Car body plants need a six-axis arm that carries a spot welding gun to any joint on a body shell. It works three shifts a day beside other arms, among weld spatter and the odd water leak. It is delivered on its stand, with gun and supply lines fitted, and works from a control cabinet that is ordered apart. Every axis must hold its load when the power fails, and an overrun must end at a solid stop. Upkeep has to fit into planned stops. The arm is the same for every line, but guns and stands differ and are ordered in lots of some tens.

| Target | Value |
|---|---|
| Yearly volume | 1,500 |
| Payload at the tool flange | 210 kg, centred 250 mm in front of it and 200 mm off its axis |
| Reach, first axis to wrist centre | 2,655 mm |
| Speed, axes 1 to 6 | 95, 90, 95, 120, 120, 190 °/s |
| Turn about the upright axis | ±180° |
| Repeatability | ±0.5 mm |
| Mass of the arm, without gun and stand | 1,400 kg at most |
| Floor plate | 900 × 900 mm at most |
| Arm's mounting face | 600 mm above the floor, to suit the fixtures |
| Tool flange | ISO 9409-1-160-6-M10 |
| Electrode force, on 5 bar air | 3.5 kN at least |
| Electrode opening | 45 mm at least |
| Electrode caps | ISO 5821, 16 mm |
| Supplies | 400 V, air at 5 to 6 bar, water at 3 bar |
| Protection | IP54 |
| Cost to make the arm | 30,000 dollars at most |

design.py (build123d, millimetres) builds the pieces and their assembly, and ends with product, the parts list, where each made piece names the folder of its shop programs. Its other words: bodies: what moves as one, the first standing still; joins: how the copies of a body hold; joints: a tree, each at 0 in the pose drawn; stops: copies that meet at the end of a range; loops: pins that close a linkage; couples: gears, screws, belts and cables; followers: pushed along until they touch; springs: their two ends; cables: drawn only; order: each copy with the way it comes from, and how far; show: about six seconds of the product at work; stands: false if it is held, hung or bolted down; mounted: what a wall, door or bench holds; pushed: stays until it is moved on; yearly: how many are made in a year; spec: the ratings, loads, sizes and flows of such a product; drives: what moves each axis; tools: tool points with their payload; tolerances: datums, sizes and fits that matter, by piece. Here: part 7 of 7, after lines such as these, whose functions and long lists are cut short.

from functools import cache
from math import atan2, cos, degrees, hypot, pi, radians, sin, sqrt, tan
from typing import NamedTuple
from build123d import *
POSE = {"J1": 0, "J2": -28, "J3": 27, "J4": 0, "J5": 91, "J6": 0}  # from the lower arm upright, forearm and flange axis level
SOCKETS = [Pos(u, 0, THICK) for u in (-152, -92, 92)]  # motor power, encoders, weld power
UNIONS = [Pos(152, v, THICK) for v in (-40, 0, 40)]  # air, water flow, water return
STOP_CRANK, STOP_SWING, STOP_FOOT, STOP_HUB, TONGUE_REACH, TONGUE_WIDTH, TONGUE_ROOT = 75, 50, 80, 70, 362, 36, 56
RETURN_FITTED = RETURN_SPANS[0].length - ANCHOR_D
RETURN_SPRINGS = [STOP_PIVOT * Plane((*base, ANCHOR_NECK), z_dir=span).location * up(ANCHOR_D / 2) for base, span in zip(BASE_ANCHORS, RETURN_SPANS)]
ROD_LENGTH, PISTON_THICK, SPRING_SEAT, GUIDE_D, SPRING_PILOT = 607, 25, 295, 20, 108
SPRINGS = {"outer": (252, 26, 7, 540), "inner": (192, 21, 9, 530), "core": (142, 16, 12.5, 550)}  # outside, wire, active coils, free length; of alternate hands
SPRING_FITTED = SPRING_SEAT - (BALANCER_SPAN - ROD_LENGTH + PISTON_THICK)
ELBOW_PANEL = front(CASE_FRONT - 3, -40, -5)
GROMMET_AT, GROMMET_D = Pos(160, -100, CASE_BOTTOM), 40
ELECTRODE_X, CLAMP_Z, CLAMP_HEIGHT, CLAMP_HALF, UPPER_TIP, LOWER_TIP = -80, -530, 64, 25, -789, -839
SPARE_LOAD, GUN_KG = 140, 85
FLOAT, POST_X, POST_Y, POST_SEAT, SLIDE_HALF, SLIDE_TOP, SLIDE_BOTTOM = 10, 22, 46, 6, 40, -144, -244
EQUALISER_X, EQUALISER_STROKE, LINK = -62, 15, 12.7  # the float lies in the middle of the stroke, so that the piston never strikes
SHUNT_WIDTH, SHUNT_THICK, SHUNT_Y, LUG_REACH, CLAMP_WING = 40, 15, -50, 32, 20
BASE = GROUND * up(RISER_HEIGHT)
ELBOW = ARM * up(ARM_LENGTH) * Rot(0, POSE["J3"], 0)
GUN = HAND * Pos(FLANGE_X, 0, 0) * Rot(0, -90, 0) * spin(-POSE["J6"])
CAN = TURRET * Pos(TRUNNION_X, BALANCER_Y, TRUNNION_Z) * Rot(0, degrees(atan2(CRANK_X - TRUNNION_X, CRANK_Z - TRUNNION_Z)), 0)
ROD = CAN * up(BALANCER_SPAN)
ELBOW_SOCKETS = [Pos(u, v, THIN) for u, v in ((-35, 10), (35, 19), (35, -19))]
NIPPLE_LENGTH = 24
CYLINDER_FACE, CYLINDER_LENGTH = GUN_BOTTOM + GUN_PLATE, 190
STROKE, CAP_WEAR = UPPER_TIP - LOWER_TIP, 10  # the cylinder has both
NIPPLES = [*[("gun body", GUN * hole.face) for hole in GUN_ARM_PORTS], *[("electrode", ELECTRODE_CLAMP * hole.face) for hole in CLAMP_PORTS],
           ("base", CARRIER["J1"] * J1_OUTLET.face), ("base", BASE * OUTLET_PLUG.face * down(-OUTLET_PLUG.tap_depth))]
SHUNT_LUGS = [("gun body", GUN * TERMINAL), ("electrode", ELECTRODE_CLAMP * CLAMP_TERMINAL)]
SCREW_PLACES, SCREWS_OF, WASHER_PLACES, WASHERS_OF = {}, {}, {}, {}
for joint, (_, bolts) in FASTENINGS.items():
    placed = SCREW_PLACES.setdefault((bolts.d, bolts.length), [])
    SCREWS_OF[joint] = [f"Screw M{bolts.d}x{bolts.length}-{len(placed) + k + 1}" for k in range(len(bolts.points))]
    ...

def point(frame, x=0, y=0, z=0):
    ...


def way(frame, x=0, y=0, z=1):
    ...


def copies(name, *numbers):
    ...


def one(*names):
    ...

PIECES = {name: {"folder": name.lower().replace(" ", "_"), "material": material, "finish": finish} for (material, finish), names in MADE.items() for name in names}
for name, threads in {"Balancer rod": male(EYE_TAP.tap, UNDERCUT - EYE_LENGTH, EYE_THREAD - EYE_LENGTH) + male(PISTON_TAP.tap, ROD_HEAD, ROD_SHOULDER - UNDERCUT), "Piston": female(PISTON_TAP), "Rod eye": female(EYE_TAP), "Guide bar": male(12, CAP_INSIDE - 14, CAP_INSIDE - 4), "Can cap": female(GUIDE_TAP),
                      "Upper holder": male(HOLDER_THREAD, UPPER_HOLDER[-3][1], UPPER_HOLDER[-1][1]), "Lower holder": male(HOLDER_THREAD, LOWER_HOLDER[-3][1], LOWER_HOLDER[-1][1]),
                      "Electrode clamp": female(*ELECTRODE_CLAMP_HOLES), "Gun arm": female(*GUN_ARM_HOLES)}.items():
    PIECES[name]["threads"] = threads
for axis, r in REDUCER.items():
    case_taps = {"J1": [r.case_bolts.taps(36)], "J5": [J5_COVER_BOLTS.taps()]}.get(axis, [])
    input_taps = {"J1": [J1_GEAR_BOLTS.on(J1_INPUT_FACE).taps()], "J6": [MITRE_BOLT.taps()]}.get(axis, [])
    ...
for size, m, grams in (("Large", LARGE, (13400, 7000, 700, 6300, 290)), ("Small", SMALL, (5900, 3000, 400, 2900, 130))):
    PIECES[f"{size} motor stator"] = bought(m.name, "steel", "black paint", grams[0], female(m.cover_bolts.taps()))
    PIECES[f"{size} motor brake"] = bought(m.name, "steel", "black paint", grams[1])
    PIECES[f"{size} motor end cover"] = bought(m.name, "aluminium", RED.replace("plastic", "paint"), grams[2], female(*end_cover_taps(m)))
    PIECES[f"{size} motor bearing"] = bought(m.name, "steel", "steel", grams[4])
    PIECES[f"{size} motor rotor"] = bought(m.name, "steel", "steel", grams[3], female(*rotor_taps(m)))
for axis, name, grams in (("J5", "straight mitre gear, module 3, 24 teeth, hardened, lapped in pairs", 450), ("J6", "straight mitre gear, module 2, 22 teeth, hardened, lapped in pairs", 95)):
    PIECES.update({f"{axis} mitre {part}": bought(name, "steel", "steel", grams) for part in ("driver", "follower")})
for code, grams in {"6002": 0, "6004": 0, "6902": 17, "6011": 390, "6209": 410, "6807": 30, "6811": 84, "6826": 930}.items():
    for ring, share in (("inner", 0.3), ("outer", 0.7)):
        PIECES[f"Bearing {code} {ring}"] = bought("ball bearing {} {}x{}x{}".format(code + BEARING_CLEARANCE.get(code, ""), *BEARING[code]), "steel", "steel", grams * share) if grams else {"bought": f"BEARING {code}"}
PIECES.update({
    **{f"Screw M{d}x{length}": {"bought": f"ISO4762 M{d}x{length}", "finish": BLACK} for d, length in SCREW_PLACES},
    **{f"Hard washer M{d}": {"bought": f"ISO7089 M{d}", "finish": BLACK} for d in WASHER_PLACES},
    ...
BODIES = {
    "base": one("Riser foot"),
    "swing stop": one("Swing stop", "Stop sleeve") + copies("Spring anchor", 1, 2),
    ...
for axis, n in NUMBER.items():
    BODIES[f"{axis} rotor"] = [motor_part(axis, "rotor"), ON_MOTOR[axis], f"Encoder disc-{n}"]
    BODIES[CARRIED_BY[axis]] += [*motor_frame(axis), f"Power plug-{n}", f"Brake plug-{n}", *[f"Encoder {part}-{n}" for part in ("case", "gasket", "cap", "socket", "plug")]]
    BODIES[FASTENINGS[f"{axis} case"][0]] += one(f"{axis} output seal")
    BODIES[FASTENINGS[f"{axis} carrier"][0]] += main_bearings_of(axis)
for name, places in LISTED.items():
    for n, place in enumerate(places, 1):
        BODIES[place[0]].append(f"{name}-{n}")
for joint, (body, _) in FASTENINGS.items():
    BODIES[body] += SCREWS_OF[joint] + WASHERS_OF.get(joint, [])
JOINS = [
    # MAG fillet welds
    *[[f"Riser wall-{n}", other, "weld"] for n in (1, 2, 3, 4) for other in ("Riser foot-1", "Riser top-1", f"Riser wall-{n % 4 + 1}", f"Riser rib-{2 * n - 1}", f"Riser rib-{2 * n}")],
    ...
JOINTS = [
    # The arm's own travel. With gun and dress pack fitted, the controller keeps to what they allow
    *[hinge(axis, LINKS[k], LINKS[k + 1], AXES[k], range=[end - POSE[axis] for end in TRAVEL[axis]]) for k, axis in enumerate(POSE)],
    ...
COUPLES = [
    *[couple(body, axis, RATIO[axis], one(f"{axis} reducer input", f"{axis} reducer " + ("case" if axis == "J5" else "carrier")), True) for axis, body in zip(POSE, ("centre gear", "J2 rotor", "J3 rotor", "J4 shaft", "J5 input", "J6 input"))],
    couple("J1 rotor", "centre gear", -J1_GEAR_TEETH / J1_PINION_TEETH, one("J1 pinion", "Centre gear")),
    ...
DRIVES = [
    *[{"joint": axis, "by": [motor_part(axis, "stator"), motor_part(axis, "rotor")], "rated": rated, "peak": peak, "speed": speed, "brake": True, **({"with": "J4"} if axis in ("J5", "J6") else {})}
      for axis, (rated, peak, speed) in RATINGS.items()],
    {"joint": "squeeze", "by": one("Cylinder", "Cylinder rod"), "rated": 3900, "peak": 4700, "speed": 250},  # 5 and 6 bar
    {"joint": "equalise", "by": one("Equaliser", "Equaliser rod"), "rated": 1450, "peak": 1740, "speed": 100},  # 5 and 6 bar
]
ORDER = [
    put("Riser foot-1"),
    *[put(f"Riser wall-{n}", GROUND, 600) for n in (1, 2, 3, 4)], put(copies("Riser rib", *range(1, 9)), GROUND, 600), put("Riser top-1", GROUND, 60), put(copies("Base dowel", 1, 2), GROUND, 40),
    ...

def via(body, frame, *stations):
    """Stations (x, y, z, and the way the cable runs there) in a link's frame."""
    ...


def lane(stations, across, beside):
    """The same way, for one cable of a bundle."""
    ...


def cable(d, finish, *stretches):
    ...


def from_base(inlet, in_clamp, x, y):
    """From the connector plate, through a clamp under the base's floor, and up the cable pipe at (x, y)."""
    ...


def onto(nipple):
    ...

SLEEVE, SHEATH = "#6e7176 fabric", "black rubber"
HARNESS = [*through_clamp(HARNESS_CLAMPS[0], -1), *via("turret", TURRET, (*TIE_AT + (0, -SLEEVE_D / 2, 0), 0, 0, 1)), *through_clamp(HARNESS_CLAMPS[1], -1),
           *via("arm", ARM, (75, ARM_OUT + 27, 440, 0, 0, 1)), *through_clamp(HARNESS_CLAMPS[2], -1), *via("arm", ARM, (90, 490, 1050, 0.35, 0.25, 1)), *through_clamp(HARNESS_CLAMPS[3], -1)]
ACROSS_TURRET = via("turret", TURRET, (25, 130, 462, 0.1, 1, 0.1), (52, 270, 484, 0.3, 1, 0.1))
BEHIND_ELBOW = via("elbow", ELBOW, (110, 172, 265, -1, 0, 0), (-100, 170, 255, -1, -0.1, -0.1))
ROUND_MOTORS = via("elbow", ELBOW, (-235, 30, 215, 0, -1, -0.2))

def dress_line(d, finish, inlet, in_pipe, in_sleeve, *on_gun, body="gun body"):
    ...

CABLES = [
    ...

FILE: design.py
    cable(5, SHEATH, via("gun", GUN, (185, -60, -100, 0, 1, 0), (165, -20, -100, -0.4, 1, -0.4)), via("gun body", GUN, (155, 0, -140, 0, 0, -1))),  # thermostat
    cable(7, SHEATH, from_base(SOCKETS[1] * Pos(0, -36), (0, -18), 8, 28), lane(ACROSS_TURRET + HARNESS + BEHIND_ELBOW + ROUND_MOTORS, -18, -2),
          via("elbow", ELBOW, (-130, -80, -60, 0.5, -0.1, -1), (60, -100, -175, 1, 0, 0), (*GROMMET_AT.position - (0, 0, 5), 0, 0, 1), (*GROMMET_AT.position + (0, 0, 16), 0, 0, 1)), via("elbow", ELBOW * ELBOW_PANEL * ELBOW_SOCKETS[0], (0, 0, -12, 0, 0, 1))),  # tool signals
    dress_line(20, SHEATH, SOCKETS[2], (-14, 12), (0, -6), (125, 190, -290, 0.2, -0.2, -1), (235, 10, -425, 0.3, -1, 0), (250, -125, -310, 0, 0, 1), (226, -52, -218, 0, 1, 0)),  # weld power
    dress_line(7, SHEATH, SOCKETS[2] * Pos(0, 28), (-10, -8), (15, -6), (185, 160, -185, 1, -0.4, 0), (250, 0, -110, 0, -1, 0.3), (200, -80, -70, -1, 0, 0), body="gun"),  # valve and thermostat
    dress_line(10, SHEATH, UNIONS[0], (-34, 8), (-15, -2), (185, 170, -205, 1, -0.3, 0), (270, 0, -130, 0, -1, 0.3), (200, -80, -100, -1, 0, 0), body="gun"),  # air
    dress_line(12, SHEATH, UNIONS[1], (-26, 28), (7, 11), (110, 160, -290, 0, -0.3, -1), (215, 0, -470, 0.3, -1, -0.4), (220, -170, -450, 0, -0.2, 1), (150, -70, -350, -0.1, 1, 0)),  # water flow
    dress_line(12, SHEATH, UNIONS[2], (-8, 34), (-7, 11), (85, 175, -260, 0, -0.1, -1), (120, 70, -350, 0.2, -1, 0)),  # water return
    cable(12, "#b0404a rubber", via("gun body", GUN, (150, 52, -372, 0, 0, -1), (145, 45, -450, -0.2, -0.3, -1)), onto(NIPPLES[0])),  # water to the fixed arm
    cable(12, "#b0404a rubber", via("gun body", GUN, (175, 52, -372, 0, 0, -1), (170, 55, -470, -0.4, -0.3, -1)), onto(NIPPLES[1])),  # and back
    cable(10, "#4f9a78 rubber", via("gun body", GUN, (120, -70, -350, 0, -1, 0), (90, -135, -420, -0.5, -0.1, -1), (-40, -125, -555, -1, 0.3, -0.3)), onto(NIPPLES[2])),  # water to the moving electrode
    cable(10, SHEATH, via("gun body", GUN, (120, 52, -372, 0, 0, -1), (60, 75, -510, -1, 0.3, -0.6), (-45, 110, -565, -1, -0.1, -0.2)), onto(NIPPLES[3])),  # and back
    cable(10, SHEATH, via("gun", GUN, (155, -92, -70, -1, -0.3, 0), (-100, -115, -70, -1, 0, 0)), via("gun body", GUN, (-290, -20, -100, 0, 0.6, -1), (ELECTRODE_X - 57, 0, CYLINDER_FACE + CYLINDER_LENGTH - 20, 1, 0, 0))),  # air to close
    cable(10, SHEATH, via("gun", GUN, (155, -92, -100, -1, -0.5, 0), (-100, -120, -110, -1, 0, -0.1)), via("gun body", GUN, (-240, -30, -230, 0, 0.5, -1), (ELECTRODE_X - 57, 0, CYLINDER_FACE + 20, 1, 0, 0))),  # air to open
    *[cable(6, SHEATH, via("gun", GUN, (155, -76, z, -1, 0, 0), (POST_X, -82, z, -1, 0, 0), (-25, -80, z, -1, 0.1, 0), (EQUALISER_X, -38, port_z, 0, 1, 0))) for z, port_z in ((-68, -58), (-92, -100))],  # air to the equaliser
    cable(SHUNT_THICK, "copper", via(*SHUNT_LUGS[0], (LUG_REACH, 0, SHUNT_THICK / 2, 1, 0, 0)), via("gun body", GUN, (175, SHUNT_Y, -465, 0, 0, -1), (105, SHUNT_Y, -545, -1, 0, 0)),
          via(*SHUNT_LUGS[1], (LUG_REACH, 0, SHUNT_THICK / 2, -1, 0, 0))),  # the flat shunt, by its thickness
]

product = {
    "name": "Six-axis spot welding robot",
    "yearly": 1500,
    "pieces": PIECES,
    "bodies": BODIES,
    "joins": JOINS,
    "joints": JOINTS,
    "loops": [{"between": ["rod", "arm"], "at": point(ROD), "axis": way(ROD, 0, 1, 0)}],
    "couples": COUPLES,
    "drives": DRIVES,
    "tools": [{"on": "Tool flange-1", "at": point(GUN, z=-250), "payload_kg": SPARE_LOAD}],  # on top of the gun as drawn
    "stops": [{"joint": "squeeze", "at": STROKE, "between": copies("Electrode cap", 1, 2)},
              *[{"joint": "equalise", "at": end, "between": ["Slide block-1", ring]} for end, ring in zip((FLOAT, 0), copies("Bumper ring", 1, 3))],
              *[{"joint": "stop swing", "at": side * STOP_SWING, "between": ["Swing stop-1", screw]} for side, screw in zip((-1, 1), SCREWS_OF["stop screws"])]],
    "followers": [{"joint": "stop swing", "between": one("Stop sleeve", "Turret"), "pushed": True}],
    "springs": [{"copy": f"{which.title()} spring-1", "from": ["can", point(CAN, z=SPRING_SEAT)], "to": ["rod", point(CAN, z=SPRING_SEAT - SPRING_FITTED)]} for which in SPRINGS]
    + [{"copy": f"Return spring-{n}", "from": ["base", point(BASE * place)], "to": ["swing stop", point(BASE * place, z=RETURN_FITTED)]} for n, place in enumerate(RETURN_SPRINGS, 1)],
    "cables": CABLES,
    "order": ORDER,
    "tolerances": {"together": [["Gun cheek", "Cylinder shelf"], ["Gun cheek", "Slide block"], ["Base", "Riser top"]]},  # screwed together, reamed for their dowels, and marked as a set
    "show": [
        {"move": {"J1": 35, "J2": 30, "J3": -8, "J5": -22, "J6": 35}, "seconds": 1.3},
        {"move": {"squeeze": STROKE, "equalise": FLOAT / 2}, "seconds": 0.4},
        {"move": {"squeeze": 0, "equalise": 0}, "seconds": 0.3},
        {"move": {"J1": 0, "J2": 15, "J3": -18, "J4": 45, "J5": -40, "J6": 0}, "seconds": 1.1},
        {"move": {"J1": -40, "J2": 42, "J3": -20, "J4": -15, "J5": -22, "J6": -60}, "seconds": 1.2},
        {"move": {"squeeze": STROKE, "equalise": FLOAT / 2}, "seconds": 0.4},
        {"move": {"squeeze": 0, "equalise": 0}, "seconds": 0.3},
        {"move": dict.fromkeys(POSE, 0), "seconds": 1.3},
    ],
    "stands": False,
    "mounted": ["Riser foot-1"],  # by eight M20 anchors, which belong to the floor
    "spec": {
        "grams": (1240 + 355 + GUN_KG) * 1000,  # arm, riser and gun; the last two are estimates
        "ip": 54,
        "mates": [["Tool flange-1", "PCD 160"]],
        "flows": [{"of": "water", "bar": 3, "in": point(NIPPLES[k][1], z=NIPPLE_LENGTH - 3), "out": point(NIPPLES[k + 1][1], z=NIPPLE_LENGTH - 3)} for k in (0, 2)],
    },
}
